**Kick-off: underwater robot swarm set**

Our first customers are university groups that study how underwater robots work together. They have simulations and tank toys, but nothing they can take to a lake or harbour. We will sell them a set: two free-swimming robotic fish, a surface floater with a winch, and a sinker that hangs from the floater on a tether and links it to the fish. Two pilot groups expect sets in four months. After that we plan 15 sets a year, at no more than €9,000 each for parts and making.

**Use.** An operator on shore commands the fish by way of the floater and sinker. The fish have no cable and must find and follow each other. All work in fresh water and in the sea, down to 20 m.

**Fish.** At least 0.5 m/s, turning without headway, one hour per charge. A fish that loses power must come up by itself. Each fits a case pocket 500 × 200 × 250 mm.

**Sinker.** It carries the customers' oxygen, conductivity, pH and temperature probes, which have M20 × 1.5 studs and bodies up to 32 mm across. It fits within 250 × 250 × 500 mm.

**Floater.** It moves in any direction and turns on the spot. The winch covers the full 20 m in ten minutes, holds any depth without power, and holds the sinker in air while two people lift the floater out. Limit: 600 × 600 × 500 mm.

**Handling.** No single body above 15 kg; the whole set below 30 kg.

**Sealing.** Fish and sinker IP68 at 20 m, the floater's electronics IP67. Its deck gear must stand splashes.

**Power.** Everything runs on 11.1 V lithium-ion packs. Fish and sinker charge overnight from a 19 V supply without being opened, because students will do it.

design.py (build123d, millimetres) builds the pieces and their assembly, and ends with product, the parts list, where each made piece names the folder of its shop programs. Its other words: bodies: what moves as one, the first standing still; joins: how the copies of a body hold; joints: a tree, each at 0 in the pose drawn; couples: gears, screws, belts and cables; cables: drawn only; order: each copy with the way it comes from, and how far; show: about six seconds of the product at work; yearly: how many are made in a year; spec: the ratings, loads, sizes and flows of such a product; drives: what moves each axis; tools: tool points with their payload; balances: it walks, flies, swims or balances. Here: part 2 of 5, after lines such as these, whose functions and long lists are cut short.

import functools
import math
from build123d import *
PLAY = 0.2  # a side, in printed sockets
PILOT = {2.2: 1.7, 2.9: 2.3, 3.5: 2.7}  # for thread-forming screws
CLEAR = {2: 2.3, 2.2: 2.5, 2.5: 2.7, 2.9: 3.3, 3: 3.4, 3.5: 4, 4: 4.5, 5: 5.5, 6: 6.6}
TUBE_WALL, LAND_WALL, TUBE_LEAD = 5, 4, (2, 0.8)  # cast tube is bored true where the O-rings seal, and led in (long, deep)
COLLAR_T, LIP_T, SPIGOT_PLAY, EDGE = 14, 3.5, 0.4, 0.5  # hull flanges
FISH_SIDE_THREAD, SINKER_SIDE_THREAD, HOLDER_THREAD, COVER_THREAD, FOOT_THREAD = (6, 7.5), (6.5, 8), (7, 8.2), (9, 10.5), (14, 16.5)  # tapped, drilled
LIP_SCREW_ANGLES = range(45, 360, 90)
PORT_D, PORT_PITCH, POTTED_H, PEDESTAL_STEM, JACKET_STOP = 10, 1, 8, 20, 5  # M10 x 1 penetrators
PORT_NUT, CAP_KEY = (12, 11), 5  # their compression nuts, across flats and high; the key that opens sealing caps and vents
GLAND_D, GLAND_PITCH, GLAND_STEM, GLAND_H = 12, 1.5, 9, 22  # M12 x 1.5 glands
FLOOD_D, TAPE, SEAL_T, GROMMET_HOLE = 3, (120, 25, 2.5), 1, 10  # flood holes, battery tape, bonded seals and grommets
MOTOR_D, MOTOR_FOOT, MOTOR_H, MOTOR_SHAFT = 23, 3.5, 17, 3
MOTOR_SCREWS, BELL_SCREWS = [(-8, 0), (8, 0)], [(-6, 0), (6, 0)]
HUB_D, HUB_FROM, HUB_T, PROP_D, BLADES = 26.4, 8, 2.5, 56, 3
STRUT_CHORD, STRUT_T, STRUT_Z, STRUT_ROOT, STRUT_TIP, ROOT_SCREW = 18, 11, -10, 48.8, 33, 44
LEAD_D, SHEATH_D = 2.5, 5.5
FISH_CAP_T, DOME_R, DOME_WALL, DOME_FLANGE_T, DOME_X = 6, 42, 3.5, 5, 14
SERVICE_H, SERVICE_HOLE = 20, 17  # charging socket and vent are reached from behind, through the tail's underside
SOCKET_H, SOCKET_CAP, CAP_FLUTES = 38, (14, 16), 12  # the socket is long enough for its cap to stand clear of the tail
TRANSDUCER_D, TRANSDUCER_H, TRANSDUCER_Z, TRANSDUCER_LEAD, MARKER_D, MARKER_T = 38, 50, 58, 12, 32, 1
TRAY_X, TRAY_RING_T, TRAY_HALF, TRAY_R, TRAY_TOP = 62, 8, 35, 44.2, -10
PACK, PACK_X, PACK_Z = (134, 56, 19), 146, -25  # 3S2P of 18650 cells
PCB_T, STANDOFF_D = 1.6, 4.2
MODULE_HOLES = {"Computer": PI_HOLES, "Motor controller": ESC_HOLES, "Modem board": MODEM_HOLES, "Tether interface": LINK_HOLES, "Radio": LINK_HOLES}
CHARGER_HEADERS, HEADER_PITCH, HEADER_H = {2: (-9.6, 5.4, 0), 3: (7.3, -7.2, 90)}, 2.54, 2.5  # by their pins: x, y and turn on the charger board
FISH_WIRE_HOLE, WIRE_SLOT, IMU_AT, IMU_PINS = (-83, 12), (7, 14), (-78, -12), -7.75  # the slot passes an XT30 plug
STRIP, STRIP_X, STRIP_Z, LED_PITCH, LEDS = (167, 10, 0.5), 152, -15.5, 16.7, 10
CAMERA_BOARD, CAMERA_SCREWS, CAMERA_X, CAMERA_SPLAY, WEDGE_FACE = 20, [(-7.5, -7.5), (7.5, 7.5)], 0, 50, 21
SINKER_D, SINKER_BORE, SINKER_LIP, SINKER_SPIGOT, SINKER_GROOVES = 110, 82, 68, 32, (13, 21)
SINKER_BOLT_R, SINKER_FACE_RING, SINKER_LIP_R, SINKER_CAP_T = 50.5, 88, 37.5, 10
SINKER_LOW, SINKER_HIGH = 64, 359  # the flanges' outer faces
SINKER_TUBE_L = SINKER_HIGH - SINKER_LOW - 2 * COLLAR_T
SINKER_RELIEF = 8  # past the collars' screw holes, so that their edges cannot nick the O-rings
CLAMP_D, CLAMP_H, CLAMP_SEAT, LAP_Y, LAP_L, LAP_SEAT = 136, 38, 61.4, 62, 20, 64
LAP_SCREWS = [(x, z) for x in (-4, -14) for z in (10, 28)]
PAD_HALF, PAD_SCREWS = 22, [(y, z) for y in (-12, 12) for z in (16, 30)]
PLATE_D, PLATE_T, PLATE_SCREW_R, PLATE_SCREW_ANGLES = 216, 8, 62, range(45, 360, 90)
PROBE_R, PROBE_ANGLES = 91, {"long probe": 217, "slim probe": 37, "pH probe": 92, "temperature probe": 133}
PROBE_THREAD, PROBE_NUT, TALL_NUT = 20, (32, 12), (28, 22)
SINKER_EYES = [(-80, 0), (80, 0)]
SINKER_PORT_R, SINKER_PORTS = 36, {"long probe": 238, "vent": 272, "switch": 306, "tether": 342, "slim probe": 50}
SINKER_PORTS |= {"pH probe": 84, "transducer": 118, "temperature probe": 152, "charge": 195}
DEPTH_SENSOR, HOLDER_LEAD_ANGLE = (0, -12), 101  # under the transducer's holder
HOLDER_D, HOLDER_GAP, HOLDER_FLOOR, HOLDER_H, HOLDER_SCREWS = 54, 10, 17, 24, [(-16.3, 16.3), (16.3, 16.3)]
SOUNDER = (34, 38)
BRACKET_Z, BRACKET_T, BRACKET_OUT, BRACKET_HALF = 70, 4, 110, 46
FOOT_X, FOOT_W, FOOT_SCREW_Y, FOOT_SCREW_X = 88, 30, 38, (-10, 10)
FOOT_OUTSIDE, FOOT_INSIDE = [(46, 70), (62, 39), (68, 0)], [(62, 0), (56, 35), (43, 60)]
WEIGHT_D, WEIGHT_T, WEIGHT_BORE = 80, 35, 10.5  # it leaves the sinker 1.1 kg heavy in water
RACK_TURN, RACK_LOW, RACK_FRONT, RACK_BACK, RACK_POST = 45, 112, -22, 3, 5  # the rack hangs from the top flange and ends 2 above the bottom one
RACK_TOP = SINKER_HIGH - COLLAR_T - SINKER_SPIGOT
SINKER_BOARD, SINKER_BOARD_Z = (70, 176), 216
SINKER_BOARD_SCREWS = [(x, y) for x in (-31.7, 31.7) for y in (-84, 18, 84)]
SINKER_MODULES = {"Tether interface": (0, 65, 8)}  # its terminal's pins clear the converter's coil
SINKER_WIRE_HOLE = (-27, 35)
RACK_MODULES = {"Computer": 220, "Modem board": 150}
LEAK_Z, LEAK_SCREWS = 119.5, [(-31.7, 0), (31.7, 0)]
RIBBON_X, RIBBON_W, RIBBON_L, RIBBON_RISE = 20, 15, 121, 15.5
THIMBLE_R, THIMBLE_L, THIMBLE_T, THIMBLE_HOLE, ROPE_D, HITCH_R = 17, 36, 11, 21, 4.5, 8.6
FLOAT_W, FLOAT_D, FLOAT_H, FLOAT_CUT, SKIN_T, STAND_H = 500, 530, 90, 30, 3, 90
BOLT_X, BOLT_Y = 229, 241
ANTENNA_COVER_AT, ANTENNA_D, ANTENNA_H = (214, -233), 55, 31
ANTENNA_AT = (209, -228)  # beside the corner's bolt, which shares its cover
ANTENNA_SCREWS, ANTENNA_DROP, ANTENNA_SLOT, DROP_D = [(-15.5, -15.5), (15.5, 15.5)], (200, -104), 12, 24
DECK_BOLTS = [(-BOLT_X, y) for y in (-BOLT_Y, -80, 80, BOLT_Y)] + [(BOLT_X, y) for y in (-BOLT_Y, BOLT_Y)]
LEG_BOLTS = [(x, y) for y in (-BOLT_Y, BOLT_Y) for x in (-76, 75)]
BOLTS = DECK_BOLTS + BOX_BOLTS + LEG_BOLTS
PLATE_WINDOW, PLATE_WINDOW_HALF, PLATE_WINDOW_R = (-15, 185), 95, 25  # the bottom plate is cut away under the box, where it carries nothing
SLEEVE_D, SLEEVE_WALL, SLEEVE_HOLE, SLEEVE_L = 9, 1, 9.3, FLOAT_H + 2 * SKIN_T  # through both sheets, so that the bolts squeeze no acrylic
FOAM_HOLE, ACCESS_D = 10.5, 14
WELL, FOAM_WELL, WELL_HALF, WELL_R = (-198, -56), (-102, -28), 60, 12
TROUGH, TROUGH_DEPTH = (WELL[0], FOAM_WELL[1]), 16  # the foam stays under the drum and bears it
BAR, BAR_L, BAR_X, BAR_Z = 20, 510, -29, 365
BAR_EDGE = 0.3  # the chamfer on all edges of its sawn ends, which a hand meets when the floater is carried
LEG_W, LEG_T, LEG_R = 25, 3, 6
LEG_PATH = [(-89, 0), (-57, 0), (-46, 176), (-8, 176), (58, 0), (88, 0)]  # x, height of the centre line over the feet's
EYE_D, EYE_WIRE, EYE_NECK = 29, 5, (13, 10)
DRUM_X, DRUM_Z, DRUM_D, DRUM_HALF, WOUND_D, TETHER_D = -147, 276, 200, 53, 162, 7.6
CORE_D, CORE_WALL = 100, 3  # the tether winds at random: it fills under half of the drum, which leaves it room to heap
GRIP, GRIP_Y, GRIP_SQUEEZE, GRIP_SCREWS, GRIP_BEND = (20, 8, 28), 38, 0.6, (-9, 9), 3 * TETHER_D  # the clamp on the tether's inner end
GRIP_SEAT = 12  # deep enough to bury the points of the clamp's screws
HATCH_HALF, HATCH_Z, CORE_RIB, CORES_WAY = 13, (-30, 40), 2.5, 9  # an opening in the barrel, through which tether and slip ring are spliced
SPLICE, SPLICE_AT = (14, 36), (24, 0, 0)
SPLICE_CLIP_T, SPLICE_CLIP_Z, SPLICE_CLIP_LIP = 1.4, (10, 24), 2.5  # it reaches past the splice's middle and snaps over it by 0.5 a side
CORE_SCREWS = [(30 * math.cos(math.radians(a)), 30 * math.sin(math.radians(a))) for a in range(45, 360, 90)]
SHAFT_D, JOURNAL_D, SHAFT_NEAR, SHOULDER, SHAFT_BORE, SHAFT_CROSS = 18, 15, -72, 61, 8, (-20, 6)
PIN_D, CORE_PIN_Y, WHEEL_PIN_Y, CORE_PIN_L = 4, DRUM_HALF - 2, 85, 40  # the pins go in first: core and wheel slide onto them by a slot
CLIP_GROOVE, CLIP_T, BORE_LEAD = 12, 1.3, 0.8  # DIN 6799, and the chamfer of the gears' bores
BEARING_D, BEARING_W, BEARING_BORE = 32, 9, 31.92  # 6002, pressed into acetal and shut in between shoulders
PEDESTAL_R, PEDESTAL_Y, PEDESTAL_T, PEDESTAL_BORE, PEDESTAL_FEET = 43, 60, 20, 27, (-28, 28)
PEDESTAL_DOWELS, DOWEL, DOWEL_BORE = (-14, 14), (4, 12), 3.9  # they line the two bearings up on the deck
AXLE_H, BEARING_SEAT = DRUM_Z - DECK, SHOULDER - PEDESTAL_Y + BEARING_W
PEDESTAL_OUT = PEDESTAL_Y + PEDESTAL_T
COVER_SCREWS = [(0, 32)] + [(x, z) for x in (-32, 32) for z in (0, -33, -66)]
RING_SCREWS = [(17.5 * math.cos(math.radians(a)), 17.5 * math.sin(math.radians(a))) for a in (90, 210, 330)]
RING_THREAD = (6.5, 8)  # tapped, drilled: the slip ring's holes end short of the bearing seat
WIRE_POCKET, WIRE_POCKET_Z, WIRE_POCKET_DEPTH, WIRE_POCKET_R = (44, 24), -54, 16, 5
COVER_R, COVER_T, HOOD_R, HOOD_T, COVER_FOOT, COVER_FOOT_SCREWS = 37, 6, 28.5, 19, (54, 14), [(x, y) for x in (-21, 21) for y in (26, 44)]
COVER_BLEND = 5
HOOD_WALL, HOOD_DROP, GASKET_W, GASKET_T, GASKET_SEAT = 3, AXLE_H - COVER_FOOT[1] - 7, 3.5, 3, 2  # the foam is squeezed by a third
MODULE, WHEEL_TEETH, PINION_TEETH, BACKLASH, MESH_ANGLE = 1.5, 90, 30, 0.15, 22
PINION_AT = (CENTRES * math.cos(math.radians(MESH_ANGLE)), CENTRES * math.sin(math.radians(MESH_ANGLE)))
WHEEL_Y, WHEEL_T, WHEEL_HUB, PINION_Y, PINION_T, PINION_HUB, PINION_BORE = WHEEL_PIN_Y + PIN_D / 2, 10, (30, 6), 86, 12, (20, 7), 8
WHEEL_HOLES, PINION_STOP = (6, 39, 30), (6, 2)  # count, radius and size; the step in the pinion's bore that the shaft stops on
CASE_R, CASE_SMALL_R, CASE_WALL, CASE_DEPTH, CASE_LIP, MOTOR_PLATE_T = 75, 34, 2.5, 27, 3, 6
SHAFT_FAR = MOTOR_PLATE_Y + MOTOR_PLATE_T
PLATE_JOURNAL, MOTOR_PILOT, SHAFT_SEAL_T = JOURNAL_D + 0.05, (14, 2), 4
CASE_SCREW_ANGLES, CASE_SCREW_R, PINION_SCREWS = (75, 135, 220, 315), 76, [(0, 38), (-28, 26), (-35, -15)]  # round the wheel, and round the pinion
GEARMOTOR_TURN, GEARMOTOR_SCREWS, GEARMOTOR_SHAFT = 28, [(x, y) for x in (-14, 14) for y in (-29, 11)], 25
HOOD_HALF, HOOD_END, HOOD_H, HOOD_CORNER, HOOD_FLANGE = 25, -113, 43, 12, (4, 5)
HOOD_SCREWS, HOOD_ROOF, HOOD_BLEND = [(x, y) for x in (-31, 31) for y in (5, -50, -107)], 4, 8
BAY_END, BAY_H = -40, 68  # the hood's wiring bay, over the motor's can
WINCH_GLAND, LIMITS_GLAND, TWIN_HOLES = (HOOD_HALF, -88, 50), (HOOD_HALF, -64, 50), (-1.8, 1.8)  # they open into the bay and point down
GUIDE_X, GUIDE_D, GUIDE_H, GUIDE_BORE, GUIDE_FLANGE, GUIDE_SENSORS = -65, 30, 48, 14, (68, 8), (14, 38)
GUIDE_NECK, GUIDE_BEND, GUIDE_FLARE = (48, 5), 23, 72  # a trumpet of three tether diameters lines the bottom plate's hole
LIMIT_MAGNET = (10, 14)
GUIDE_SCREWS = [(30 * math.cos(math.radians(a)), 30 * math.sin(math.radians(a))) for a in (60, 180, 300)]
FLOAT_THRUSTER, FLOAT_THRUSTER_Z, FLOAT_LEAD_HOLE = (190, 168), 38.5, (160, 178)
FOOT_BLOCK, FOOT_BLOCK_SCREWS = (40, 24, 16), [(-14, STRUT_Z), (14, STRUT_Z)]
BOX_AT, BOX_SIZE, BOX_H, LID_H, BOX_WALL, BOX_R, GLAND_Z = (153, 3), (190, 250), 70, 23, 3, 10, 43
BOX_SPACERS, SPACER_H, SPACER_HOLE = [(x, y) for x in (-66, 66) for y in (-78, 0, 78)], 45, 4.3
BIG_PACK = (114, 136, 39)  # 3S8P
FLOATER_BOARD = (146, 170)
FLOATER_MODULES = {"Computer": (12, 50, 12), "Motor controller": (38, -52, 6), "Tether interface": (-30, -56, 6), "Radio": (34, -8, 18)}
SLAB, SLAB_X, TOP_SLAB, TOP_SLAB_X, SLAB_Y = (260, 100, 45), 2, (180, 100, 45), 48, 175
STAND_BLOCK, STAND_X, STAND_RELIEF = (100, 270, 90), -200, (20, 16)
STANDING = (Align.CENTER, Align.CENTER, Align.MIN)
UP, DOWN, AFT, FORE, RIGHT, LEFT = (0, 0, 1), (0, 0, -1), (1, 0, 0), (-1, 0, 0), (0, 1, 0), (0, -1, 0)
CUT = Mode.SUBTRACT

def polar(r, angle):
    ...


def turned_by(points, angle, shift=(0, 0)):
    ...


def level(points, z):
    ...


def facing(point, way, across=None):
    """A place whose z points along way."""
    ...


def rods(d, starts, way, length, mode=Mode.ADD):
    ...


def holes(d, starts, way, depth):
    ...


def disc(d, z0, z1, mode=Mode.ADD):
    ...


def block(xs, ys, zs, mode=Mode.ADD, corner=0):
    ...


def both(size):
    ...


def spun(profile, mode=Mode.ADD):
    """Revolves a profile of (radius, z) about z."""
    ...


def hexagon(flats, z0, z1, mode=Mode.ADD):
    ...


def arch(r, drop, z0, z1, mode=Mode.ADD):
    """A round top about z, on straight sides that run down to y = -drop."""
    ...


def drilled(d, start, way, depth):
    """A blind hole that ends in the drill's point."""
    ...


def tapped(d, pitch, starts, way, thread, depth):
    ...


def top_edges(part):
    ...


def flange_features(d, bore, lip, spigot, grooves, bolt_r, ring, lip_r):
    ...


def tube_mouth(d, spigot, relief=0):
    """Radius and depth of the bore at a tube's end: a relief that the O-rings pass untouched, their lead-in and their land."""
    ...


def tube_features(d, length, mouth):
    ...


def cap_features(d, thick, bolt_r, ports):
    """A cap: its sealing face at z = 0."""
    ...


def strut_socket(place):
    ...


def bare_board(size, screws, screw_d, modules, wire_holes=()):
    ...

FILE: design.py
def make_rotor():
    r, shaft = MOTOR_D / 2, MOTOR_SHAFT / 2
    with BuildPart() as rotor:
        spun([(0, 0.4), (2.5, 0.4), (2.5, 1.45), (shaft, 1.45), (shaft, 14), (9.3, 14), (9.3, MOTOR_FOOT + 0.5), (r, MOTOR_FOOT + 0.5), (r, MOTOR_H - EDGE),
              (r - EDGE, MOTOR_H), (2.5, MOTOR_H), (2.5, MOTOR_H + HUB_T), (0, MOTOR_H + HUB_T)])
        holes(2, level(BELL_SCREWS, MOTOR_H), DOWN, 3)
    return rotor.part


# ---------------------------------------------------------------- sinker
def make_sinker_flange():
    with BuildPart() as flange:
        flange_features(SINKER_D, SINKER_BORE, SINKER_LIP, SINKER_SPIGOT, SINKER_GROOVES, SINKER_BOLT_R, SINKER_FACE_RING, SINKER_LIP_R)
        for side in (-1, 1):
            tapped(3, 0.5, [(side * (SINKER_D / 2 - LAND_WALL), 0, CLAMP_H / 2)], (-side, 0, 0), *SINKER_SIDE_THREAD)
    return flange.part


def sinker_tube_holes():
    return [CLAMP_H / 2 - COLLAR_T, SINKER_TUBE_L - CLAMP_H / 2 + COLLAR_T]


def make_sinker_tube():
    with BuildPart() as tube:
        tube_features(SINKER_D, SINKER_TUBE_L, tube_mouth(SINKER_D, SINKER_SPIGOT, SINKER_RELIEF))
        holes(CLEAR[3], [(-SINKER_D, 0, z) for z in sinker_tube_holes()], AFT, 2 * SINKER_D)
    return tube.part


def top_cap_ports():
    return [DEPTH_SENSOR] + [polar(SINKER_PORT_R, a) for a in SINKER_PORTS.values()]


def make_top_cap():
    with BuildPart() as cap:
        cap_features(SINKER_D, SINKER_CAP_T, SINKER_BOLT_R, top_cap_ports())
        tapped(3, 0.5, level(HOLDER_SCREWS, SINKER_CAP_T), DOWN, *HOLDER_THREAD)
    return cap.part


def make_bottom_cap():
    with BuildPart() as cap:
        cap_features(SINKER_D, FISH_CAP_T, SINKER_BOLT_R, [(0, 0)])
    return cap.part


def make_collar_half():
    r = CLAMP_D / 2
    with BuildPart() as half:
        with BuildSketch():
            Circle(r)
            with Locations((r - 4, 0)):
                Rectangle(8, 2 * PAD_HALF)
            Circle(SINKER_D / 2 + PLAY, mode=CUT)
            Polygon((0.1, -LAP_Y), (0.1, LAP_Y), (LAP_L + PLAY, LAP_Y), (LAP_L + PLAY, r + 1), (-r - 1, r + 1), (-r - 1, -r - 1), (-LAP_L, -r - 1), (-LAP_L, -LAP_Y), align=None, mode=CUT)
        extrude(amount=CLAMP_H)
        holes(CLEAR[2.2], [(x, -LAP_Y, z) for x, z in LAP_SCREWS], LEFT, 8)
        holes(4.6, [(x, -LAP_SEAT, z) for x, z in LAP_SCREWS], LEFT, 8)
        holes(PILOT[2.2], [(-x, LAP_Y, z) for x, z in LAP_SCREWS], LEFT, 5.2)
        holes(CLEAR[3], [(r, 0, CLAMP_H / 2)], FORE, 20)
        holes(6.2, [(CLAMP_SEAT, 0, CLAMP_H / 2)], AFT, 10)
        holes(PILOT[3.5], [(r, y, z) for y, z in PAD_SCREWS], FORE, 11)
        holes(PILOT[3.5], level([polar(PLATE_SCREW_R, a) for a in (-45, 45)], CLAMP_H), DOWN, 13)
    return half.part


def make_top_plate():
    with BuildPart() as plate:
        disc(PLATE_D, 0, PLATE_T)
        disc(SINKER_D + 1, 0, PLATE_T, CUT)
        holes(CLEAR[3.5], level([polar(PLATE_SCREW_R, a) for a in PLATE_SCREW_ANGLES], 0), UP, PLATE_T)
        holes(PROBE_THREAD + 0.5, level([polar(PROBE_R, a) for a in PROBE_ANGLES.values()], 0), UP, PLATE_T)
        holes(CLEAR[6], level(SINKER_EYES, 0), UP, PLATE_T)
    return plate.part


def foot_screws():
    return [(FOOT_X + x, side * FOOT_SCREW_Y) for side in (-1, 1) for x in FOOT_SCREW_X]


def make_foot_bracket():
    wall, top = CLAMP_D / 2, BRACKET_Z + BRACKET_T
    with BuildPart() as bracket:
        block((wall, BRACKET_OUT), both(2 * BRACKET_HALF), (BRACKET_Z, top), corner=3)
        block((wall, wall + BRACKET_T), both(2 * PAD_HALF), (top, SINKER_LOW + CLAMP_H - 2))
        with BuildSketch(Plane.XZ):
            Polygon((wall + BRACKET_T, top), (wall + 20, top), (wall + BRACKET_T, top + 16), align=None)
        extrude(amount=2, both=True)
        holes(CLEAR[3.5], [(wall, y, SINKER_LOW + z) for y, z in PAD_SCREWS], AFT, BRACKET_T)
        holes(CLEAR[2.9], level(foot_screws(), BRACKET_Z), UP, BRACKET_T)
    return bracket.part


def make_foot():
    heel = FOOT_SCREW_Y - 7
    with BuildPart() as foot:
        with BuildSketch(Plane.YZ):
            with BuildLine():
                ThreePointArc(*FOOT_OUTSIDE)
                Line(FOOT_OUTSIDE[-1], FOOT_INSIDE[0])
                ThreePointArc(*FOOT_INSIDE)
                Polyline(FOOT_INSIDE[-1], (heel, FOOT_INSIDE[-1][1]), (heel, BRACKET_Z), FOOT_OUTSIDE[0])
            make_face()
        extrude(amount=FOOT_W / 2, both=True)
        holes(PILOT[2.9], [(x, FOOT_SCREW_Y, BRACKET_Z) for x in FOOT_SCREW_X], DOWN, 10)
    return foot.part


def make_cable_clip():
    wall = CLAMP_D / 2
    with BuildPart() as clip:
        block((wall, wall + BRACKET_T), both(2 * PAD_HALF - 6), (2, CLAMP_H - 4))
        block((wall, wall + 20), (-PAD_HALF - 1, 3 - PAD_HALF), (2, CLAMP_H - 4))
        holes(CLEAR[3.5], [(wall, y, z) for y, z in PAD_SCREWS], AFT, BRACKET_T)
        holes(4, [(wall + 10, -PAD_HALF - 1, z) for z in (8, 26)], RIGHT, 4)
    return clip.part


def make_transducer_holder():
    with BuildPart() as holder:
        disc(HOLDER_D, HOLDER_GAP, HOLDER_H)
        rods(7, level(HOLDER_SCREWS, 0), UP, HOLDER_GAP)
        block(both(12), (-25, -21.5), (0, HOLDER_GAP), corner=1)
        disc(TRANSDUCER_D + 2 * PLAY, HOLDER_FLOOR, HOLDER_H, CUT)
        disc(CLEAR[4], HOLDER_GAP, HOLDER_FLOOR, CUT)
        disc(8.4, HOLDER_GAP, HOLDER_FLOOR - 3, CUT)
        holes(6, [(*polar(TRANSDUCER_LEAD, HOLDER_LEAD_ANGLE), HOLDER_GAP)], UP, HOLDER_H)
        holes(CLEAR[3], level(HOLDER_SCREWS, 0), UP, HOLDER_H)
    return holder.part


def make_sinker_weight():
    with BuildPart() as weight:
        disc(WEIGHT_D, 0, WEIGHT_T)
        disc(WEIGHT_BORE, 0, WEIGHT_T, CUT)
    return weight.part


def rack_module(z):
    """The place of a board on the rack's back, with its sockets uppermost."""
    return facing((0, RACK_BACK + RACK_POST, z), RIGHT, DOWN)


def make_rack():
    ring_z, wall_front = RACK_TOP - TRAY_RING_T, RACK_FRONT + 3
    front_screws = [(x, SINKER_BOARD_Z + y) for x, y in SINKER_BOARD_SCREWS] + [(x, LEAK_Z + y) for x, y in LEAK_SCREWS]
    posts = [(rack_module(z) * Pos(u, v)).position for name, z in RACK_MODULES.items() for u, v in MODULE_HOLES[name]]
    with BuildPart() as rack:
        block(both(2 * TRAY_HALF), (wall_front, RACK_BACK), (RACK_LOW, ring_z))
        block(both(PACK[1] + 2 * PLAY), (wall_front, wall_front + PACK[2]), (RACK_LOW + 4, ring_z), CUT)
        block(both(TAPE[1] + 6), (RACK_BACK, RACK_BACK + 2), (RACK_LOW, ring_z))
        block(both(TAPE[1] + 2 * PLAY), (wall_front, wall_front + PACK[2] + TAPE[2]), (RACK_LOW + 4, ring_z), CUT)
        rods(6, [(x, RACK_FRONT, z) for x, z in front_screws], RIGHT, 3)
        rods(6, posts, LEFT, RACK_POST)
        disc(SINKER_D - 2 * TUBE_WALL - 2, ring_z, RACK_TOP)
        block(both(PACK[1]), (-30, -6), (ring_z, RACK_TOP), CUT, corner=8)
        block(both(PACK[1]), (7, 30), (ring_z, RACK_TOP), CUT, corner=8)
        holes(PILOT[2.9], level([polar(SINKER_LIP_R, a - RACK_TURN) for a in LIP_SCREW_ANGLES], RACK_TOP), DOWN, 7)
        holes(PILOT[2.2], [(x, RACK_FRONT, z) for x, z in front_screws], RIGHT, 7)
        holes(PILOT[2.2], posts, LEFT, 6.5)
    return rack.part


def make_sinker_board():
    return bare_board(SINKER_BOARD, SINKER_BOARD_SCREWS, CLEAR[2.5], SINKER_MODULES, [SINKER_WIRE_HOLE])


def make_thimble():
    with BuildPart() as thimble:
        for grow, half, mode in ((2.5, THIMBLE_T / 2, Mode.ADD), (9, TETHER_D / 2 + PLAY, CUT), (-TETHER_D / 2, THIMBLE_T / 2, Mode.ADD)):
            with BuildSketch():
                r, tip = THIMBLE_R + grow, max(3 + grow, 1)
                Circle(r)
                with Locations((0, -THIMBLE_L + 6)):
                    Circle(tip)
                slant = math.degrees(math.asin((r - tip) / (THIMBLE_L - 6)))
                (x0, y0), (x1, y1) = polar(r, -slant), polar(tip, -slant)
                Polygon((x0, y0), (-x0, y0), (-x1, y1 - THIMBLE_L + 6), (x1, y1 - THIMBLE_L + 6), align=None)
            extrude(amount=half, both=True, mode=mode)
        disc(THIMBLE_HOLE, -THIMBLE_T, THIMBLE_T, CUT)
    return thimble.part


# ---------------------------------------------------------------- float and lifting frame
CORNERS = [(sx, sy) for sy in (-1, 1) for sx in (-1, 1)]


def float_thruster(sx, sy):
    """The place of the thruster under that corner: it blows along the corner's cut."""
    way = Vector(-sx, sy, 0)
    return facing((sx * FLOAT_THRUSTER[0], sy * FLOAT_THRUSTER[1], FLOAT_THRUSTER_Z), way, Vector(DOWN).cross(way))


def float_outline():
    w, d, c = FLOAT_W / 2, FLOAT_D / 2, FLOAT_CUT
    return [(c - w, -d), (w - c, -d), (w, c - d), (w, d - c), (w - c, d), (c - w, d), (-w, d - c), (-w, c - d)]


def lead_holes():
    return [(sx * FLOAT_LEAD_HOLE[0], sy * FLOAT_LEAD_HOLE[1]) for sx, sy in CORNERS]


def thruster_foot_screws():
    return [tuple((float_thruster(*corner) * Pos(x, 0, z)).position)[:2] for corner in CORNERS for x, z in FOOT_BLOCK_SCREWS]


def deck_screws():
    """What is screwed to the deck alone, by the screws' size."""
    return {5: [(DRUM_X + x, side * (PEDESTAL_Y + PEDESTAL_T / 2)) for side in (-1, 1) for x in PEDESTAL_FEET],
            4: [(DRUM_X + x, -PEDESTAL_OUT - y) for x, y in COVER_FOOT_SCREWS] + turned_by(BOX_SPACERS, 0, BOX_AT),
            2.9: turned_by(ANTENNA_SCREWS, 0, ANTENNA_COVER_AT)}


def deck_dowels():
    return [(DRUM_X + x, side * (PEDESTAL_Y + PEDESTAL_T / 2)) for side in (-1, 1) for x in PEDESTAL_DOWELS]


def access_holes():
    """A key or socket reaches each of the deck's screws from below, through bottom plate and float."""
    return [p for places in deck_screws().values() for p in places]


def deck_holes():
    return ([(SLEEVE_HOLE, p) for p in BOLTS] + [(DOWEL[0] + PLAY, p) for p in deck_dowels()] + [(CLEAR[d], p) for d, places in deck_screws().items() for p in places]
            + [(GROMMET_HOLE, p) for p in lead_holes()] + [(8, ANTENNA_AT), (DROP_D, ANTENNA_DROP)])


def bottom_holes():
    covered = [(x, y) for x, y in access_holes() if abs(y) > PLATE_WINDOW_HALF or not PLATE_WINDOW[0] < x < PLATE_WINDOW[1]]
    return ([(SLEEVE_HOLE, p) for p in BOLTS] + [(CLEAR[3.5], p) for p in thruster_foot_screws()] + [(GROMMET_HOLE, p) for p in lead_holes()]
            + [(ACCESS_D - 2, p) for p in covered] + [(CLEAR[3], p) for p in turned_by(GUIDE_SCREWS, 0, (GUIDE_X, 0))] + [(GUIDE_NECK[0] + 2 * PLAY, (GUIDE_X, 0))])


def float_slab(thick, round_holes):
    with BuildSketch() as plan:
        Polygon(*float_outline(), align=None)
        for d, place in round_holes:
            with Locations(place):
                Circle(d / 2, mode=CUT)
    extrude(plan.sketch, thick)


def make_deck():
    with BuildPart() as deck:
        float_slab(SKIN_T, deck_holes())
        block(WELL, both(2 * WELL_HALF), (0, SKIN_T), CUT, corner=3)
    return deck.part


def make_bottom_plate():
    with BuildPart() as plate:
        float_slab(SKIN_T, bottom_holes())
        block(PLATE_WINDOW, both(2 * PLATE_WINDOW_HALF), (0, SKIN_T), CUT, corner=PLATE_WINDOW_R)
    return plate.part


def foam_holes():
    return [(SLEEVE_D, p) for p in BOLTS] + [(FOAM_HOLE, p) for p in thruster_foot_screws()] + [(ACCESS_D, p) for p in lead_holes() + access_holes()]


def make_float():
    with BuildPart() as foam:
        float_slab(FLOAT_H, foam_holes())
        block(FOAM_WELL, both(2 * WELL_HALF), (0, FLOAT_H), CUT, corner=WELL_R)
        block(TROUGH, both(2 * WELL_HALF), (FLOAT_H - TROUGH_DEPTH, FLOAT_H), CUT, corner=WELL_R)
        holes(DROP_D, [(*ANTENNA_DROP, FLOAT_H)], DOWN, ANTENNA_SLOT)
        with BuildSketch(Plane.XY.offset(FLOAT_H)):  # the antenna's lead
            SlotCenterPoint(tuple((Vector(ANTENNA_AT) + Vector(ANTENNA_DROP)) / 2)[:2], ANTENNA_DROP, ANTENNA_SLOT)
        extrude(amount=-ANTENNA_SLOT, mode=CUT)
    return foam.part


def make_sleeve():
    with BuildPart() as sleeve:
        disc(SLEEVE_D, 0, SLEEVE_L)
        disc(SLEEVE_D - 2 * SLEEVE_WALL, 0, SLEEVE_L, CUT)
    return sleeve.part

def bar_section():
    """20 x 20 profile with two open 6 mm slots: its outline, and its two closed chambers."""
    half = BAR / 2
    chamber = [(-5.5, 8.2), (-5.5, 6.6), (-2.8, 3.9), (2.8, 3.9), (5.5, 6.6), (5.5, 8.2)]
    slot = [(-3, half), (-3, 8.2), *chamber, (3, 8.2), (3, half)]
    corner = [(half - 1.5 + x, half - 1.5 + y) for x, y in (polar(1.5, a) for a in (90, 60, 30, 0))]
    outline = corner + turned_by(corner, -90) + turned_by(slot + corner, 180) + turned_by(slot + corner, 90)
    return outline, [chamber, turned_by(chamber, -90), [polar(2.1, a) for a in range(0, 360, 20)]]


def make_lifting_bar():
    outline, voids = bar_section()
    with BuildPart() as bar:
        with BuildSketch(Plane.XZ):
            Polygon(*outline[::-1], align=None)
            for void in voids:
                Polygon(*void, align=None, mode=CUT)
        extrude(amount=BAR_L / 2, both=True)
        chamfer(bar.faces().filter_by(Axis.Y).edges(), BAR_EDGE)
        holes(CLEAR[6], [(0, y, -BAR / 2) for y in (-BOLT_Y, BOLT_Y)], UP, BAR)
    return bar.part


def leg_holes():
    """x and height of the strap's holes, and their size."""
    return [(x, 0, CLEAR[5]) for x, _ in LEG_BOLTS[:2]] + [(BAR_X, LEG_PATH[2][1], CLEAR[6])]


def make_strap_leg():
    with BuildPart() as leg:
        with BuildLine(Plane.XZ) as path:
            FilletPolyline(*LEG_PATH, radius=LEG_R)
        with BuildSketch(Plane.YZ.offset(LEG_PATH[0][0])):
            Rectangle(LEG_W, LEG_T)
        sweep(path=path.wire())
        for x, z, d in leg_holes():
            holes(d, [(x, 0, z - LEG_T)], UP, 2 * LEG_T)
    return leg.part


def make_thruster_foot():
    """In the thruster's coordinates."""
    wide, long, high = FOOT_BLOCK
    top = FLOAT_THRUSTER_Z - STAND_H
    with BuildPart() as foot:
        with BuildSketch(Plane.XZ.offset(-top)), Locations((0, STRUT_Z)):
            RectangleRounded(wide, long, 5)
        extrude(amount=-high)
        strut_socket(Location())
        holes(CLEAR[2.2], [(0, -ROOT_SCREW, STRUT_Z)], DOWN, long)
        holes(PILOT[3.5], [(x, top, z) for x, z in FOOT_BLOCK_SCREWS], RIGHT, 12)
    return foot.part


def make_antenna_cover():
    with BuildPart() as cover:
        disc(ANTENNA_D, 0, ANTENNA_H)
        fillet(top_edges(cover), 1.5)
        disc(ANTENNA_D - 4, 0, ANTENNA_H - 2, CUT)
        rods(8, level(ANTENNA_SCREWS, 0), UP, ANTENNA_H - 2)
        holes(PILOT[2.9], level(ANTENNA_SCREWS, 0), UP, 9)
    return cover.part


def make_floater_board():
    return bare_board(FLOATER_BOARD, BOX_SPACERS, SPACER_HOLE, FLOATER_MODULES)


def make_stand_slab():
    with BuildPart() as slab:
        Box(*SLAB, align=STANDING)
    return slab.part


def make_top_slab():
    with BuildPart() as slab:
        Box(*TOP_SLAB, align=STANDING)
    return slab.part


def stand_reliefs():
    """Room for the nuts under the float."""
    return [(x - STAND_X, y) for x, y in DECK_BOLTS if abs(y) < STAND_BLOCK[1] / 2]


def make_stand_block():
    with BuildPart() as stand:
        Box(*STAND_BLOCK, align=STANDING)
        holes(STAND_RELIEF[0], level(stand_reliefs(), STAND_H), DOWN, STAND_RELIEF[1])
    return stand.part


# ---------------------------------------------------------------- winch (z along the drum's axis)
def shaft_profile():
    r, seat, slip = SHAFT_D / 2, JOURNAL_D / 2 + 0.004, JOURNAL_D / 2 - 0.015  # k5 under the bearings
    beyond = SHOULDER + BEARING_W + 1
    return [(seat - EDGE, SHAFT_NEAR), (seat, SHAFT_NEAR + EDGE), (seat, -SHOULDER), (r, -SHOULDER), (r, SHOULDER), (seat, SHOULDER), (seat, beyond), (slip, beyond + 1),
            (slip, SHAFT_FAR - EDGE), (slip - EDGE, SHAFT_FAR)]


SHAFT_BORE_DEPTH = SHAFT_CROSS[0] - SHAFT_NEAR + 5
CLIP_SPAN = (WHEEL_Y + WHEEL_T + 0.1, WHEEL_Y + WHEEL_T + CLIP_T + 0.15)


def make_drum_shaft():
    with BuildPart() as shaft:
        spun([(0, SHAFT_NEAR), *shaft_profile(), (0, SHAFT_FAR)])
        spun([(r, z) for r, span in ((CLIP_GROOVE / 2, CLIP_SPAN), (SHAFT_D, CLIP_SPAN[::-1])) for z in span], CUT)
        drilled(SHAFT_BORE, (0, 0, SHAFT_NEAR), UP, SHAFT_BORE_DEPTH)
        holes(SHAFT_CROSS[1], [(0, 0, SHAFT_CROSS[0])], AFT, SHAFT_D)
        holes(PIN_D, [(-SHAFT_D, 0, z) for z in (CORE_PIN_Y, WHEEL_PIN_Y)], AFT, 2 * SHAFT_D)
    return shaft.part


def grip_bend():
    """The centre about which the tether bends from its clamp onto the barrel."""
    reach, y = (CORE_D + TETHER_D) / 2 - GRIP_BEND, GRIP_Y - GRIP_BEND
    return Vector(-math.sqrt(reach ** 2 - y ** 2), y, SHAFT_CROSS[0])


def make_drum_core():
    (long, _, wide), z, bend = GRIP, SHAFT_CROSS[0], grip_bend()
    with BuildPart() as seat:
        block(both(long + 6), (GRIP_Y - GRIP_SEAT, CORE_D), (z - wide / 2 - 3, z + wide / 2 + 3))
        disc(CORE_D - CORE_WALL, -DRUM_HALF, DRUM_HALF, Mode.INTERSECT)
    with BuildPart() as clip:
        rods(SPLICE[0] + 2 * SPLICE_CLIP_T, [SPLICE_AT], UP, SPLICE[1])
        block((SHAFT_D / 2, SPLICE_AT[0] + SPLICE_CLIP_LIP), both(2 * HATCH_HALF), SPLICE_CLIP_Z, Mode.INTERSECT)
        block((SHAFT_D / 2, SPLICE_AT[0]), both(SPLICE[0] / 2), SPLICE_CLIP_Z)
        holes(SPLICE[0], [SPLICE_AT], UP, SPLICE[1])
    with BuildPart() as core:
        with BuildSketch():
            Circle(CORE_D / 2)
            Circle(CORE_D / 2 - CORE_WALL, mode=CUT)
            Circle(SHAFT_D / 2 + 4)
            with PolarLocations(CORE_D / 4, 4, start_angle=45):
                Rectangle(CORE_D / 2 - CORE_WALL, CORE_RIB)
            with Locations(*[(HATCH_HALF + 1, side * (HATCH_HALF + CORE_RIB / 2)) for side in (-1, 1)]):  # they bear the opening's edges
                Rectangle(CORE_D / 2 - CORE_WALL - HATCH_HALF - 1, CORE_RIB, align=(Align.MIN, Align.CENTER))
        extrude(amount=DRUM_HALF, both=True)
        block((CORE_D / 2 - 2 * CORE_WALL, CORE_D), both(2 * HATCH_HALF), HATCH_Z, CUT)
        add(clip.part)
        rods(9, level(CORE_SCREWS, -DRUM_HALF), UP, 2 * DRUM_HALF)
        disc(CORE_PIN_L + 6, DRUM_HALF - 10, DRUM_HALF)
        add(seat.part)
        disc(SHAFT_D + PLAY, -DRUM_HALF, DRUM_HALF, CUT)
        spun([(0, DRUM_HALF), (SHAFT_D / 2 + 1, DRUM_HALF), (SHAFT_D / 2, DRUM_HALF - 1), (0, DRUM_HALF - 1)], CUT)
        block(both(CORE_PIN_L + 1), both(PIN_D + PLAY), (CORE_PIN_Y - PIN_D / 2 - PLAY / 2, DRUM_HALF), CUT)
        for side in (-1, 1):
            holes(PILOT[3.5], level(CORE_SCREWS, side * DRUM_HALF), (0, 0, -side), 12)
        block(both(long + 2 * PLAY), (GRIP_Y, CORE_D), (z - wide / 2 - PLAY, z + wide / 2 + PLAY), CUT)
        holes(PILOT[3.5], [(0, GRIP_Y, z + v) for v in GRIP_SCREWS], LEFT, GRIP_SEAT)
        holes(TETHER_D, [(-long, GRIP_Y, z)], AFT, 2 * long - 3)
        block((-CORE_D / 2, -long + 4), (bend.Y + 4, CORE_D / 2), (z - TETHER_D / 2 - 0.5, z + TETHER_D / 2 + 0.5), CUT)  # the tether's way out
        holes(CORES_WAY, [(0, 0, z)], AFT, SHAFT_D)  # and its cores' way in, through two ribs and the hub
        holes(CORES_WAY, [(*polar(CORE_D / 2 - 10, 55), z)], (*polar(1, -45), 0), 14)
        holes(CORES_WAY, [(CORE_D / 2 - 14, HATCH_HALF - 1, z)], RIGHT, CORE_RIB + 2)
    return core.part


def make_tether_clamp():
    """On its seat, y = 0: its groove is shallower than the tether's half."""
    long, high, wide = GRIP
    with BuildPart() as clamp:
        block(both(long), (0, high), both(wide))
        holes(TETHER_D, [(-long, -GRIP_SQUEEZE, 0)], AFT, 2 * long)
        holes(CLEAR[3.5], [(0, 0, z) for z in GRIP_SCREWS], RIGHT, high)
    return clamp.part


def lower_magnet():
    """Its place in the fourth turn."""
    return facing((0, -(CORE_D + LIMIT_MAGNET[0]) / 2, SHAFT_CROSS[0] + 3.5 * TETHER_D), AFT)


def make_drum_flange():
    with BuildPart() as flange:
        disc(DRUM_D, 0, SKIN_T)
        disc(SHAFT_D + 0.5, 0, SKIN_T, CUT)
        holes(CLEAR[3.5], level(CORE_SCREWS, 0), UP, SKIN_T)
    return flange.part


def make_tether_coil():
    turns = round(2 * DRUM_HALF / TETHER_D)
    pitch, crest = (2 * DRUM_HALF - 0.2) / turns, WOUND_D / 2
    first, valley = 0.1 - DRUM_HALF, crest - 0.35 * TETHER_D
    with BuildPart() as coil:
        with BuildSketch(Plane.XZ):
            with BuildLine():
                Polyline((valley, first), (CORE_D / 2, first), (CORE_D / 2, -first), (valley, -first))
                for z in (first + k * pitch for k in range(turns)):
                    ThreePointArc((valley, z), (crest, z + pitch / 2), (valley, z + pitch))
            make_face()
        revolve(axis=Axis.Z)
        with Locations(lower_magnet()):
            Cylinder(LIMIT_MAGNET[0] / 2 + PLAY, LIMIT_MAGNET[1] + 2 * PLAY, mode=CUT)
    return coil.part


def make_pedestal():
    """Its inner face at z = 0, the deck at y = -AXLE_H."""
    wide, high = WIRE_POCKET
    with BuildPart() as pedestal:
        arch(PEDESTAL_R, AXLE_H, 0, PEDESTAL_T)
        disc(PEDESTAL_BORE, 0, PEDESTAL_T, CUT)
        disc(BEARING_BORE, 0, BEARING_SEAT, CUT)
        spun([(0, 0), (BEARING_BORE / 2 + EDGE, 0), (BEARING_BORE / 2, EDGE), (0, EDGE)], CUT)
        block(both(wide), (WIRE_POCKET_Z - high / 2, WIRE_POCKET_Z + high / 2), (PEDESTAL_T - WIRE_POCKET_DEPTH, PEDESTAL_T), CUT, corner=WIRE_POCKET_R)
        tapped(3, 0.5, level(COVER_SCREWS, PEDESTAL_T), DOWN, *COVER_THREAD)
        tapped(3, 0.5, level(RING_SCREWS, PEDESTAL_T), DOWN, *RING_THREAD)
        tapped(5, 0.8, [(x, -AXLE_H, PEDESTAL_T / 2) for x in PEDESTAL_FEET], RIGHT, *FOOT_THREAD)
        for x in PEDESTAL_DOWELS:
            drilled(DOWEL_BORE, (x, -AXLE_H, PEDESTAL_T / 2), RIGHT, DOWEL[1] - SKIN_T)
        holes(PORT_D, [(PEDESTAL_R, WIRE_POCKET_Z, PEDESTAL_T / 2)], FORE, PEDESTAL_R - wide / 2 + 2)  # M10 x 1
    return pedestal.part


def hood_room(grow, high, mode=Mode.ADD):
    arch(HOOD_R - HOOD_WALL + grow, HOOD_DROP - HOOD_WALL + grow, 0, high, mode)


def make_cover_gasket():
    with BuildPart() as gasket:
        hood_room(GASKET_W, GASKET_T)
        hood_room(0, GASKET_T, CUT)
    return gasket.part


def make_slip_ring_cover():
    reach, high = COVER_FOOT
    with BuildPart() as hood:
        arch(HOOD_R, HOOD_DROP, 0, HOOD_T)
        fillet(top_edges(hood), 3)
    with BuildPart() as cover:
        arch(COVER_R, AXLE_H, 0, COVER_T)
        with BuildSketch(Plane.XZ.offset(AXLE_H)) as foot:
            Rectangle(2 * COVER_R, reach, align=(Align.CENTER, Align.MIN))
            fillet(foot.vertices().group_by(Axis.Y)[-1], 8)
        extrude(amount=-high)
        with BuildSketch(Plane.YZ), Locations((high - AXLE_H, COVER_T)):
            Rectangle(COVER_BLEND, COVER_BLEND, align=Align.MIN)
            with Locations((COVER_BLEND, COVER_BLEND)):
                Circle(COVER_BLEND, mode=CUT)
        extrude(amount=COVER_R, both=True)
        add(hood.part)
        hood_room(0, HOOD_T - 2.5, CUT)
        hood_room(GASKET_W + PLAY, GASKET_SEAT, CUT)
        holes(CLEAR[3], level(COVER_SCREWS, 0), UP, COVER_T)
        holes(6.2, level(COVER_SCREWS, COVER_T - 1), UP, HOOD_T)
        holes(CLEAR[4], [(x, -AXLE_H, z) for x, z in COVER_FOOT_SCREWS], RIGHT, high)
        holes(9, [(x, high - AXLE_H - 5, z) for x, z in COVER_FOOT_SCREWS], RIGHT, 5)
    return cover.part


def gear_outline(teeth):
    """Involute teeth, 20 degrees, with one of them on +x."""
    pitch_r = MODULE * teeth / 2
    base, tip, root = pitch_r * math.cos(math.radians(20)), pitch_r + MODULE, pitch_r - 1.25 * MODULE
    involute = lambda r: math.tan(math.acos(base / r)) - math.acos(base / r)
    half = lambda r: math.degrees((math.pi * MODULE / 2 - BACKLASH) / (2 * pitch_r) + involute(pitch_r) - involute(max(r, base)))
    radii, step = (root, (root + tip) / 2, tip), 360 / teeth
    edges = []
    for a in (k * step for k in range(teeth)):
        edges += [Edge.make_three_point_arc(*[polar(r, a - half(r)) for r in radii]), Edge.make_line(polar(tip, a - half(tip)), polar(tip, a + half(tip))),
                  Edge.make_three_point_arc(*[polar(r, a + half(r)) for r in radii[::-1]]), Edge.make_line(polar(root, a + half(root)), polar(root, a + step - half(root)))]
    return Face(Wire(edges))


def led_in_bore(d, mouth, end):
    """Radius and z of a bore that is chamfered at its mouth."""
    return [(d / 2 + BORE_LEAD, mouth), (d / 2, mouth + math.copysign(BORE_LEAD, end - mouth)), (d / 2, end)]


def wheel_holes():
    count, r, _ = WHEEL_HOLES
    return [polar(r, 360 * k / count) for k in range(count)]


def make_winch_wheel():
    hub, long = WHEEL_HUB
    with BuildPart() as wheel:
        extrude(gear_outline(WHEEL_TEETH), WHEEL_T)
        disc(hub, -long, 0)
        spun([(0, -long), *led_in_bore(JOURNAL_D, -long, WHEEL_T), (0, WHEEL_T)], CUT)
        block(both(2 * hub), both(PIN_D + 0.1), (-long, 0), CUT)
        holes(WHEEL_HOLES[2], level(wheel_holes(), 0), UP, WHEEL_T)
    return wheel.part


def make_pinion():
    hub, long = PINION_HUB
    with BuildPart() as pinion:
        extrude(gear_outline(PINION_TEETH), PINION_T)
        disc(hub, PINION_T, PINION_T + long)
        disc(PINION_STOP[0], 0, PINION_T, CUT)
        spun([(0, PINION_T + long), *led_in_bore(PINION_BORE, PINION_T + long, PINION_STOP[1]), (0, PINION_STOP[1])], CUT)
        holes(4, [(0, 0, PINION_T + long / 2)], AFT, hub)
    return pinion.part


# The far side is seen from behind, so its x runs against the floater's.
CASE_PINION = (-PINION_AT[0], PINION_AT[1])
CASE_FIXINGS = [(x, y) for x, y in COVER_SCREWS if y > -40]


def gearmotor_points(points):
    return turned_by(points, -GEARMOTOR_TURN, CASE_PINION)


def case_screws():
    return [polar(CASE_SCREW_R, 180 - a) for a in CASE_SCREW_ANGLES] + gearmotor_points(PINION_SCREWS)


def case_outline(grow=0):
    with BuildSketch() as outline:
        Circle(CASE_R + grow)
        with Locations(CASE_PINION):
            Circle(CASE_SMALL_R + grow)
    return outline.sketch


def make_gear_case():
    with BuildPart() as lip:  # it pilots on the pedestal's outline
        arch(PEDESTAL_R + PLAY + CASE_WALL, PEDESTAL_R, -CASE_LIP, 0)
        arch(PEDESTAL_R + PLAY, PEDESTAL_R, -CASE_LIP, 0, CUT)
    with BuildPart() as case:
        extrude(case_outline(), CASE_DEPTH)
        extrude(Pos(0, 0, CASE_WALL) * case_outline(-CASE_WALL), CASE_DEPTH, mode=CUT)
        rods(10, level(case_screws(), 0), UP, CASE_DEPTH)
        add(lip.part)
        holes(9, level(gearmotor_points(GEARMOTOR_SCREWS), CASE_DEPTH), DOWN, 4)  # for the heads of the motor's screws
        disc(WHEEL_HUB[0] + 2, 0, CASE_WALL, CUT)
        holes(CLEAR[3], level(CASE_FIXINGS, 0), UP, CASE_WALL)
        holes(PILOT[2.9], level(case_screws(), CASE_DEPTH), DOWN, 9)
        holes(FLOOD_D, [(0, 5 - CASE_R, CASE_DEPTH / 2)], LEFT, 10)  # drain
    return case.part


def make_motor_plate():
    reach = HOOD_SCREWS[-1][0] + 5
    with BuildPart() as plate:
        with BuildSketch():
            add(case_outline())
            with Locations(*case_screws()):
                Circle(5.5)
            with Locations(Pos(*CASE_PINION) * Rot(0, 0, -GEARMOTOR_TURN)), Locations((0, (HOOD_END + HOOD_HALF) / 2)):
                RectangleRounded(2 * reach, HOOD_HALF - HOOD_END + 2 * HOOD_FLANGE[0], 10)
        extrude(amount=MOTOR_PLATE_T)
        for d, place in motor_plate_holes():
            holes(d, [(*place, 0)], UP, MOTOR_PLATE_T)
    return plate.part


def motor_plate_holes():
    """The case's screws have room for the plate to find its place on the shaft; the hood's go into M3."""
    return ([(3.7, p) for p in case_screws()] + [(3, p) for p in gearmotor_points(HOOD_SCREWS)] + [(CLEAR[4], p) for p in gearmotor_points(GEARMOTOR_SCREWS)]
            + [(MOTOR_PILOT[0], CASE_PINION), (PLATE_JOURNAL, (0, 0))])


def motor_room(grow, high, mode=Mode.ADD):
    """The hood's outline, about the gearmotor's output shaft."""
    block(both(2 * (HOOD_HALF + grow)), (HOOD_END - grow, HOOD_HALF + grow), (0, high), mode, corner=HOOD_CORNER + grow)


def make_motor_hood():
    with BuildPart() as bay:
        block(both(2 * HOOD_HALF), (HOOD_END, BAY_END), (0, BAY_H), corner=HOOD_CORNER)
        fillet(top_edges(bay), HOOD_BLEND)
    with BuildPart() as hood:
        motor_room(0, HOOD_H)
        fillet(top_edges(hood), HOOD_BLEND)
        add(bay.part)
        motor_room(*HOOD_FLANGE)
        rods(8, level(HOOD_SCREWS, 0), UP, HOOD_FLANGE[1])
        motor_room(-CASE_WALL, HOOD_H - HOOD_ROOF, CUT)
        block(both(2 * (HOOD_HALF - CASE_WALL)), (HOOD_END + CASE_WALL, BAY_END - CASE_WALL), (0, BAY_H - HOOD_ROOF), CUT, corner=HOOD_CORNER - CASE_WALL)
        motor_room(GASKET_W + PLAY - CASE_WALL, GASKET_SEAT, CUT)
        holes(CLEAR[3], level(HOOD_SCREWS, 0), UP, HOOD_FLANGE[1])
        holes(GLAND_D + 2 * PLAY, [WINCH_GLAND, LIMITS_GLAND], FORE, CASE_WALL)
    return hood.part


def make_hood_gasket():
    with BuildPart() as gasket:
        motor_room(GASKET_W - CASE_WALL, GASKET_T)
        motor_room(-CASE_WALL, GASKET_T, CUT)
    return gasket.part


def guide_mouths():
    """The lower and the upper mouth, each as radius and z of its rim, of its throat and of its arc's centre."""
    r, (c, s), top = GUIDE_BORE / 2, polar(GUIDE_BEND, GUIDE_FLARE), GUIDE_SENSORS[1]
    low, high = s - GUIDE_NECK[1], GUIDE_H - top
    return ([(r + GUIDE_BEND - c, -GUIDE_NECK[1]), (r, low), (r + GUIDE_BEND, low)],
            [(r + GUIDE_BEND - math.sqrt(GUIDE_BEND ** 2 - high ** 2), GUIDE_H), (r, top), (r + GUIDE_BEND, top)])


def guide_profile():
    (flange, thick), (neck, long) = GUIDE_FLANGE, GUIDE_NECK
    return [(neck / 2 - EDGE, -long), (neck / 2, EDGE - long), (neck / 2, 0), (flange / 2, 0), (flange / 2, thick), (GUIDE_D / 2, thick), (GUIDE_D / 2, GUIDE_H)]


def make_tether_guide():
    with BuildPart() as guide:
        with BuildSketch(Plane.XZ):
            with BuildLine():
                (low_rim, low_throat, _), (top_rim, top_throat, _) = guide_mouths()
                Polyline(low_rim, *guide_profile(), top_rim)
                RadiusArc(top_rim, top_throat, -GUIDE_BEND)
                Line(top_throat, low_throat)
                RadiusArc(low_throat, low_rim, -GUIDE_BEND)
            make_face()
        revolve(axis=Axis.Z)
        holes(3, level(GUIDE_SCREWS, 0), UP, GUIDE_FLANGE[1])
        holes(6, [(0, 0, z) for z in GUIDE_SENSORS], RIGHT, GUIDE_D)
    return guide.part


# ---------------------------------------------------------------- bought units
def make_transducer():
    with BuildPart() as transducer:
        disc(TRANSDUCER_D, 0, TRANSDUCER_H)
        fillet(top_edges(transducer), 2.5)
        disc(4, 0, 8, CUT)
    return transducer.part


def fitting(flats, height, bore=0, knob=0, stem=FISH_CAP_T, cable=0, key=0):
    """A hexagon on an M10 x 1 stem, with its O-ring in the face."""
    with BuildPart() as plug:
        disc(PORT_D, -stem, 0)
        hexagon(flats, 0, 5)
        disc(knob or flats - 3, 5, height)
        chamfer(top_edges(plug), 1)
        if bore:
            disc(bore, -stem, height, CUT)
        if cable:
            disc(cable, JACKET_STOP, height, CUT)
        if key:
            hexagon(key, height - key, height, CUT)
    return plug.part


def make_penetrator():
    flats, high = PORT_NUT
    with BuildPart() as penetrator:
        add(fitting(14, GLAND_H))
        hexagon(flats, GLAND_H - high, GLAND_H - 1)
        disc(LEAD_D + 0.1, -FISH_CAP_T, GLAND_H, CUT)
    return penetrator.part


def make_long_penetrator():
    return fitting(14, POTTED_H, bore=4, stem=GLAND_STEM)


def make_tether_penetrator(stem=GLAND_STEM):
    return fitting(16, GLAND_H, bore=5, knob=15, stem=stem, cable=TETHER_D + 0.1)


def make_pedestal_penetrator():
    return make_tether_penetrator(PEDESTAL_STEM)


def make_vent_plug():
    return fitting(14, SERVICE_H, key=CAP_KEY)


def capped_socket(height, cap):
    """Its fluted cap is turned by the fingers or by a key."""
    d = SOCKET_CAP[0]
    with BuildPart() as socket:
        add(fitting(14, height - cap + 1, knob=d - 2))
        disc(d, height - cap, height)
        chamfer(top_edges(socket), EDGE)
        holes(1.6, level([polar(d / 2 + 0.2, 360 * k / CAP_FLUTES) for k in range(CAP_FLUTES)], height), DOWN, cap)
        hexagon(CAP_KEY, height - CAP_KEY, height, CUT)
    return socket.part


def make_charging_socket():
    return capped_socket(SOCKET_H, SOCKET_CAP[1])


def make_short_socket():
    return capped_socket(SERVICE_H, SERVICE_H - 7)


def make_probe_gland():
    return fitting(14, GLAND_H, bore=4, knob=13, stem=GLAND_STEM, cable=SHEATH_D + 0.1)


def make_pressure_sensor():
    return fitting(14, 7, knob=9)


def make_red_vent():
    return fitting(15, 18, knob=16)


def make_red_switch():
    return fitting(15, 17, knob=16)


def make_pack():
    with BuildPart() as pack:
        with BuildSketch(Plane.YZ):
            SlotOverall(*PACK[1:])
        extrude(amount=PACK[0] / 2, both=True)
    return pack.part


def make_big_pack():
    with BuildPart() as pack:
        Box(*BIG_PACK, align=STANDING)
        fillet(pack.edges().filter_by(Axis.Y), 9)
    return pack.part


def make_battery_tape():
    with BuildPart() as tape:
        Box(*TAPE, align=STANDING)
    return tape.part


def module(name, xs, ys, parts):
    """A bought board with its screw holes, and its tall parts as (xs, ys, height)."""
    with BuildPart() as board:
        block(xs, ys, (0, PCB_T), corner=2)
        holes(CLEAR[2.5], level(MODULE_HOLES[name], 0), UP, PCB_T)
        for part_xs, part_ys, high in parts:
            block(part_xs, part_ys, (PCB_T, PCB_T + high))
    return board.part


def make_computer():
    return module("Computer", (-52.5, 32.5), both(56), [((-54, -33), (-26, -10), 13.5), ((-54, -37), (-6, 7), 16), ((-54, -37), (12, 25), 16), ((-25, 25), (-27, -22), 8.5),
                                                       ((-4, 11), (-12, 3), 2.4), ((-20, -9), (-12, 3), 1.2), ((17, 26), (20, 27.5), 3.2), ((-4, 10), (20, 27.5), 3)])


def make_motor_controller():
    return module("Motor controller", both(36), both(36), [(both(22), (-14, -3), 2), (both(22), (3, 14), 2)])


def make_modem_board():
    return module("Modem board", both(46), both(52), [((-12, 2), (-8, 6), 9), ((6, 16), (-14, -4), 2), ((6, 14), (4, 12), 7), ((-12, 10), (-24, -19), 5)])


def make_tether_interface():
    return module("Tether interface", both(44), both(40), [((-8, 8), (-21, 0), 13.5), ((-14, 14), (2, 9), 7), ((-10, 10), (11, 19), 5)])


def make_radio():
    return module("Radio", both(44), both(40), [((-13, 13), (-11, 9), 3), ((-12, 12), (12, 19), 11)])


def make_imu():
    with BuildPart() as imu:
        block((IMU_PINS - 1.25, IMU_PINS + 1.25), both(15), (0, 8.5))
        block(both(20), both(17), (8.5, 10))
        block(both(5), both(5), (10, 11))
    return imu.part


def header(pins):
    with BuildPart() as body:
        block(both(HEADER_PITCH), both(pins * HEADER_PITCH), (0, HEADER_H))
    return body.part


def make_short_header():
    return header(2)


def make_long_header():
    return header(3)


def make_leak_sensor():
    with BuildPart() as sensor:
        block(both(2 * TRAY_HALF), both(15), (0, PCB_T), corner=2)
        block(both(14), both(8), (PCB_T, PCB_T + 3))
        holes(CLEAR[2.5], level(LEAK_SCREWS, 0), UP, PCB_T)
    return sensor.part


def make_ribbon():
    way = [(0, 3), (0, RIBBON_RISE), (RIBBON_L, RIBBON_RISE), (RIBBON_L, 3)]
    with BuildPart() as ribbon:
        with BuildLine(Plane.YZ) as path:
            FilletPolyline(*way, radius=7)
        with BuildSketch(Plane.XY.offset(3)):
            Rectangle(RIBBON_W, 0.4)
        sweep(path=path.wire())
        for y in (0, RIBBON_L):
            block(both(RIBBON_W + PLAY), (y - 2, y + 2), (0, 4))
    return ribbon.part


def make_led_strip():
    with BuildPart() as strip:
        Box(*STRIP, align=STANDING)
        with Locations((0, 0, STRIP[2])), GridLocations(LED_PITCH, 1, LEDS, 1):
            Box(5, 5, 1.6, align=STANDING)
    return strip.part


def make_beacon_strip():
    return make_led_strip()


def make_camera():
    with BuildPart() as camera:
        block(both(CAMERA_BOARD), both(CAMERA_BOARD), (0, PCB_T), corner=1)
        spun([(0, PCB_T), (7, PCB_T), (7, 8), (5, 8), (5, 13), (6, 13), (6, 18), (4.5, 18), (4, 17), (0, 17)])
        holes(CLEAR[2.2], level(CAMERA_SCREWS, 0), UP, PCB_T)
    return camera.part


PROBE_STEM, LONG_PROBE_BODY = PLATE_T + PROBE_NUT[1], 77


def make_long_probe():
    with BuildPart() as probe:
        spun([(0, PROBE_STEM), (PROBE_THREAD / 2, PROBE_STEM), (PROBE_THREAD / 2, 0), (16, 0), (16, -LONG_PROBE_BODY), (12, -LONG_PROBE_BODY), (12, -LONG_PROBE_BODY - 15),
              (6, -LONG_PROBE_BODY - 15), (6, -140), (0, -140)])
        with Locations((0, 0, -LONG_PROBE_BODY)), PolarLocations(17, 6):
            Box(4, 16, LONG_PROBE_BODY - 20, align=STANDING, mode=CUT)  # spanner flats
    return probe.part


def make_probe_guard():
    with BuildPart() as guard:
        spun([(12, 0), (16, 0), (16, -12), (15, -14), (14.5, -72), (12, -72)])
    return guard.part


def make_slim_probe():
    with BuildPart() as probe:
        spun([(0, PROBE_STEM), (PROBE_THREAD / 2, PROBE_STEM), (PROBE_THREAD / 2, 0), (14, 0), (14, -62), (11.5, -66), (11.5, -96), (9.5, -97), (9, -132), (0, -132)])
    return probe.part


def make_short_probe():
    """Behind the hull."""
    stem = PLATE_T + TALL_NUT[1]
    with BuildPart() as probe:
        spun([(0, stem), (PROBE_THREAD / 2, stem), (PROBE_THREAD / 2, 0), (13, 0), (13, -32), (6, -36), (6, -60), (0, -60)])
    return probe.part


def round_nut(d, high):
    with BuildPart() as nut:
        disc(d, 0, high)
        fillet(top_edges(nut), 1.5)
        disc(PROBE_THREAD, 0, high, CUT)
    return nut.part


def make_probe_nut():
    return round_nut(*PROBE_NUT)


def make_tall_nut():
    return round_nut(*TALL_NUT)


SOUNDER_STEM = FISH_CAP_T + WEIGHT_T + 7


def make_echo_sounder():
    with BuildPart() as sounder:
        disc(SOUNDER[0], 0, SOUNDER[1])
        fillet(top_edges(sounder), 2)
        disc(PORT_D, -SOUNDER_STEM, 0)
    return sounder.part


EYE_Z = EYE_NECK[1] + EYE_D / 2 - EYE_WIRE
HOOK_HALF, HOOK_R, HOOK_WIRE, HOOK_MOUTH = 7, 6.5, 2.5, 7


def make_eye_nut():
    with BuildPart() as eye:
        disc(EYE_NECK[0], 0, EYE_NECK[1])
        with Locations(facing((0, 0, EYE_Z), RIGHT, UP)):
            Torus((EYE_D - EYE_WIRE) / 2, EYE_WIRE / 2)
        disc(6, 0, EYE_NECK[1] - 0.5, CUT)
    return eye.part


def make_snap_hook():
    with BuildPart() as hook:
        with BuildLine() as path:
            for side in (-1, 1):
                CenterArc((side * HOOK_HALF, 0), HOOK_R, 90 * side, -180)
            Line((-HOOK_HALF, -HOOK_R), (HOOK_HALF, -HOOK_R))
            Line((HOOK_MOUTH - HOOK_HALF, HOOK_R), (HOOK_HALF, HOOK_R))
        with BuildSketch(Plane(origin=path.wire() @ 0, z_dir=path.wire() % 0)):
            Circle(HOOK_WIRE / 2)
        sweep(path=path.wire())
    return hook.part


def make_snap_gate():
    with BuildPart() as gate:
        rods(1.5, [(-HOOK_HALF, HOOK_R, 0)], AFT, HOOK_MOUTH)
    return gate.part


def make_knot():
    with BuildPart() as knot:
        with Locations((0, 0, -4), (0, 0, 0), (0, 0, 4)):
            Torus(5, 2.6)
    return knot.part


def make_hitch():
    """Three turns of rope through the thimble's eye, about its middle."""
    with BuildPart() as hitch:
        for angle in (63, 90, 117):
            with Locations(Rot(0, 0, angle) * Pos(THIMBLE_R - 2, 0) * Rot(90, 0, 0)):
                Torus(HITCH_R, ROPE_D / 2)
    return hitch.part


def cable_tie(bundle, thick=TETHER_D, wide=4.8):
    """Drawn tight round what lies side by side in it."""
    with BuildPart() as tie:
        with BuildSketch():
            SlotOverall(bundle + 2, thick + 2)
            SlotOverall(bundle - 0.4, thick - 0.4, mode=CUT)
        extrude(amount=wide / 2, both=True)
        block((bundle / 2, bundle / 2 + wide + 1), both(wide + 1.2), both(wide + 2.2))
    return tie.part


def make_rope_tie():
    return cable_tie(2 * ROPE_D, ROPE_D, 2.5)
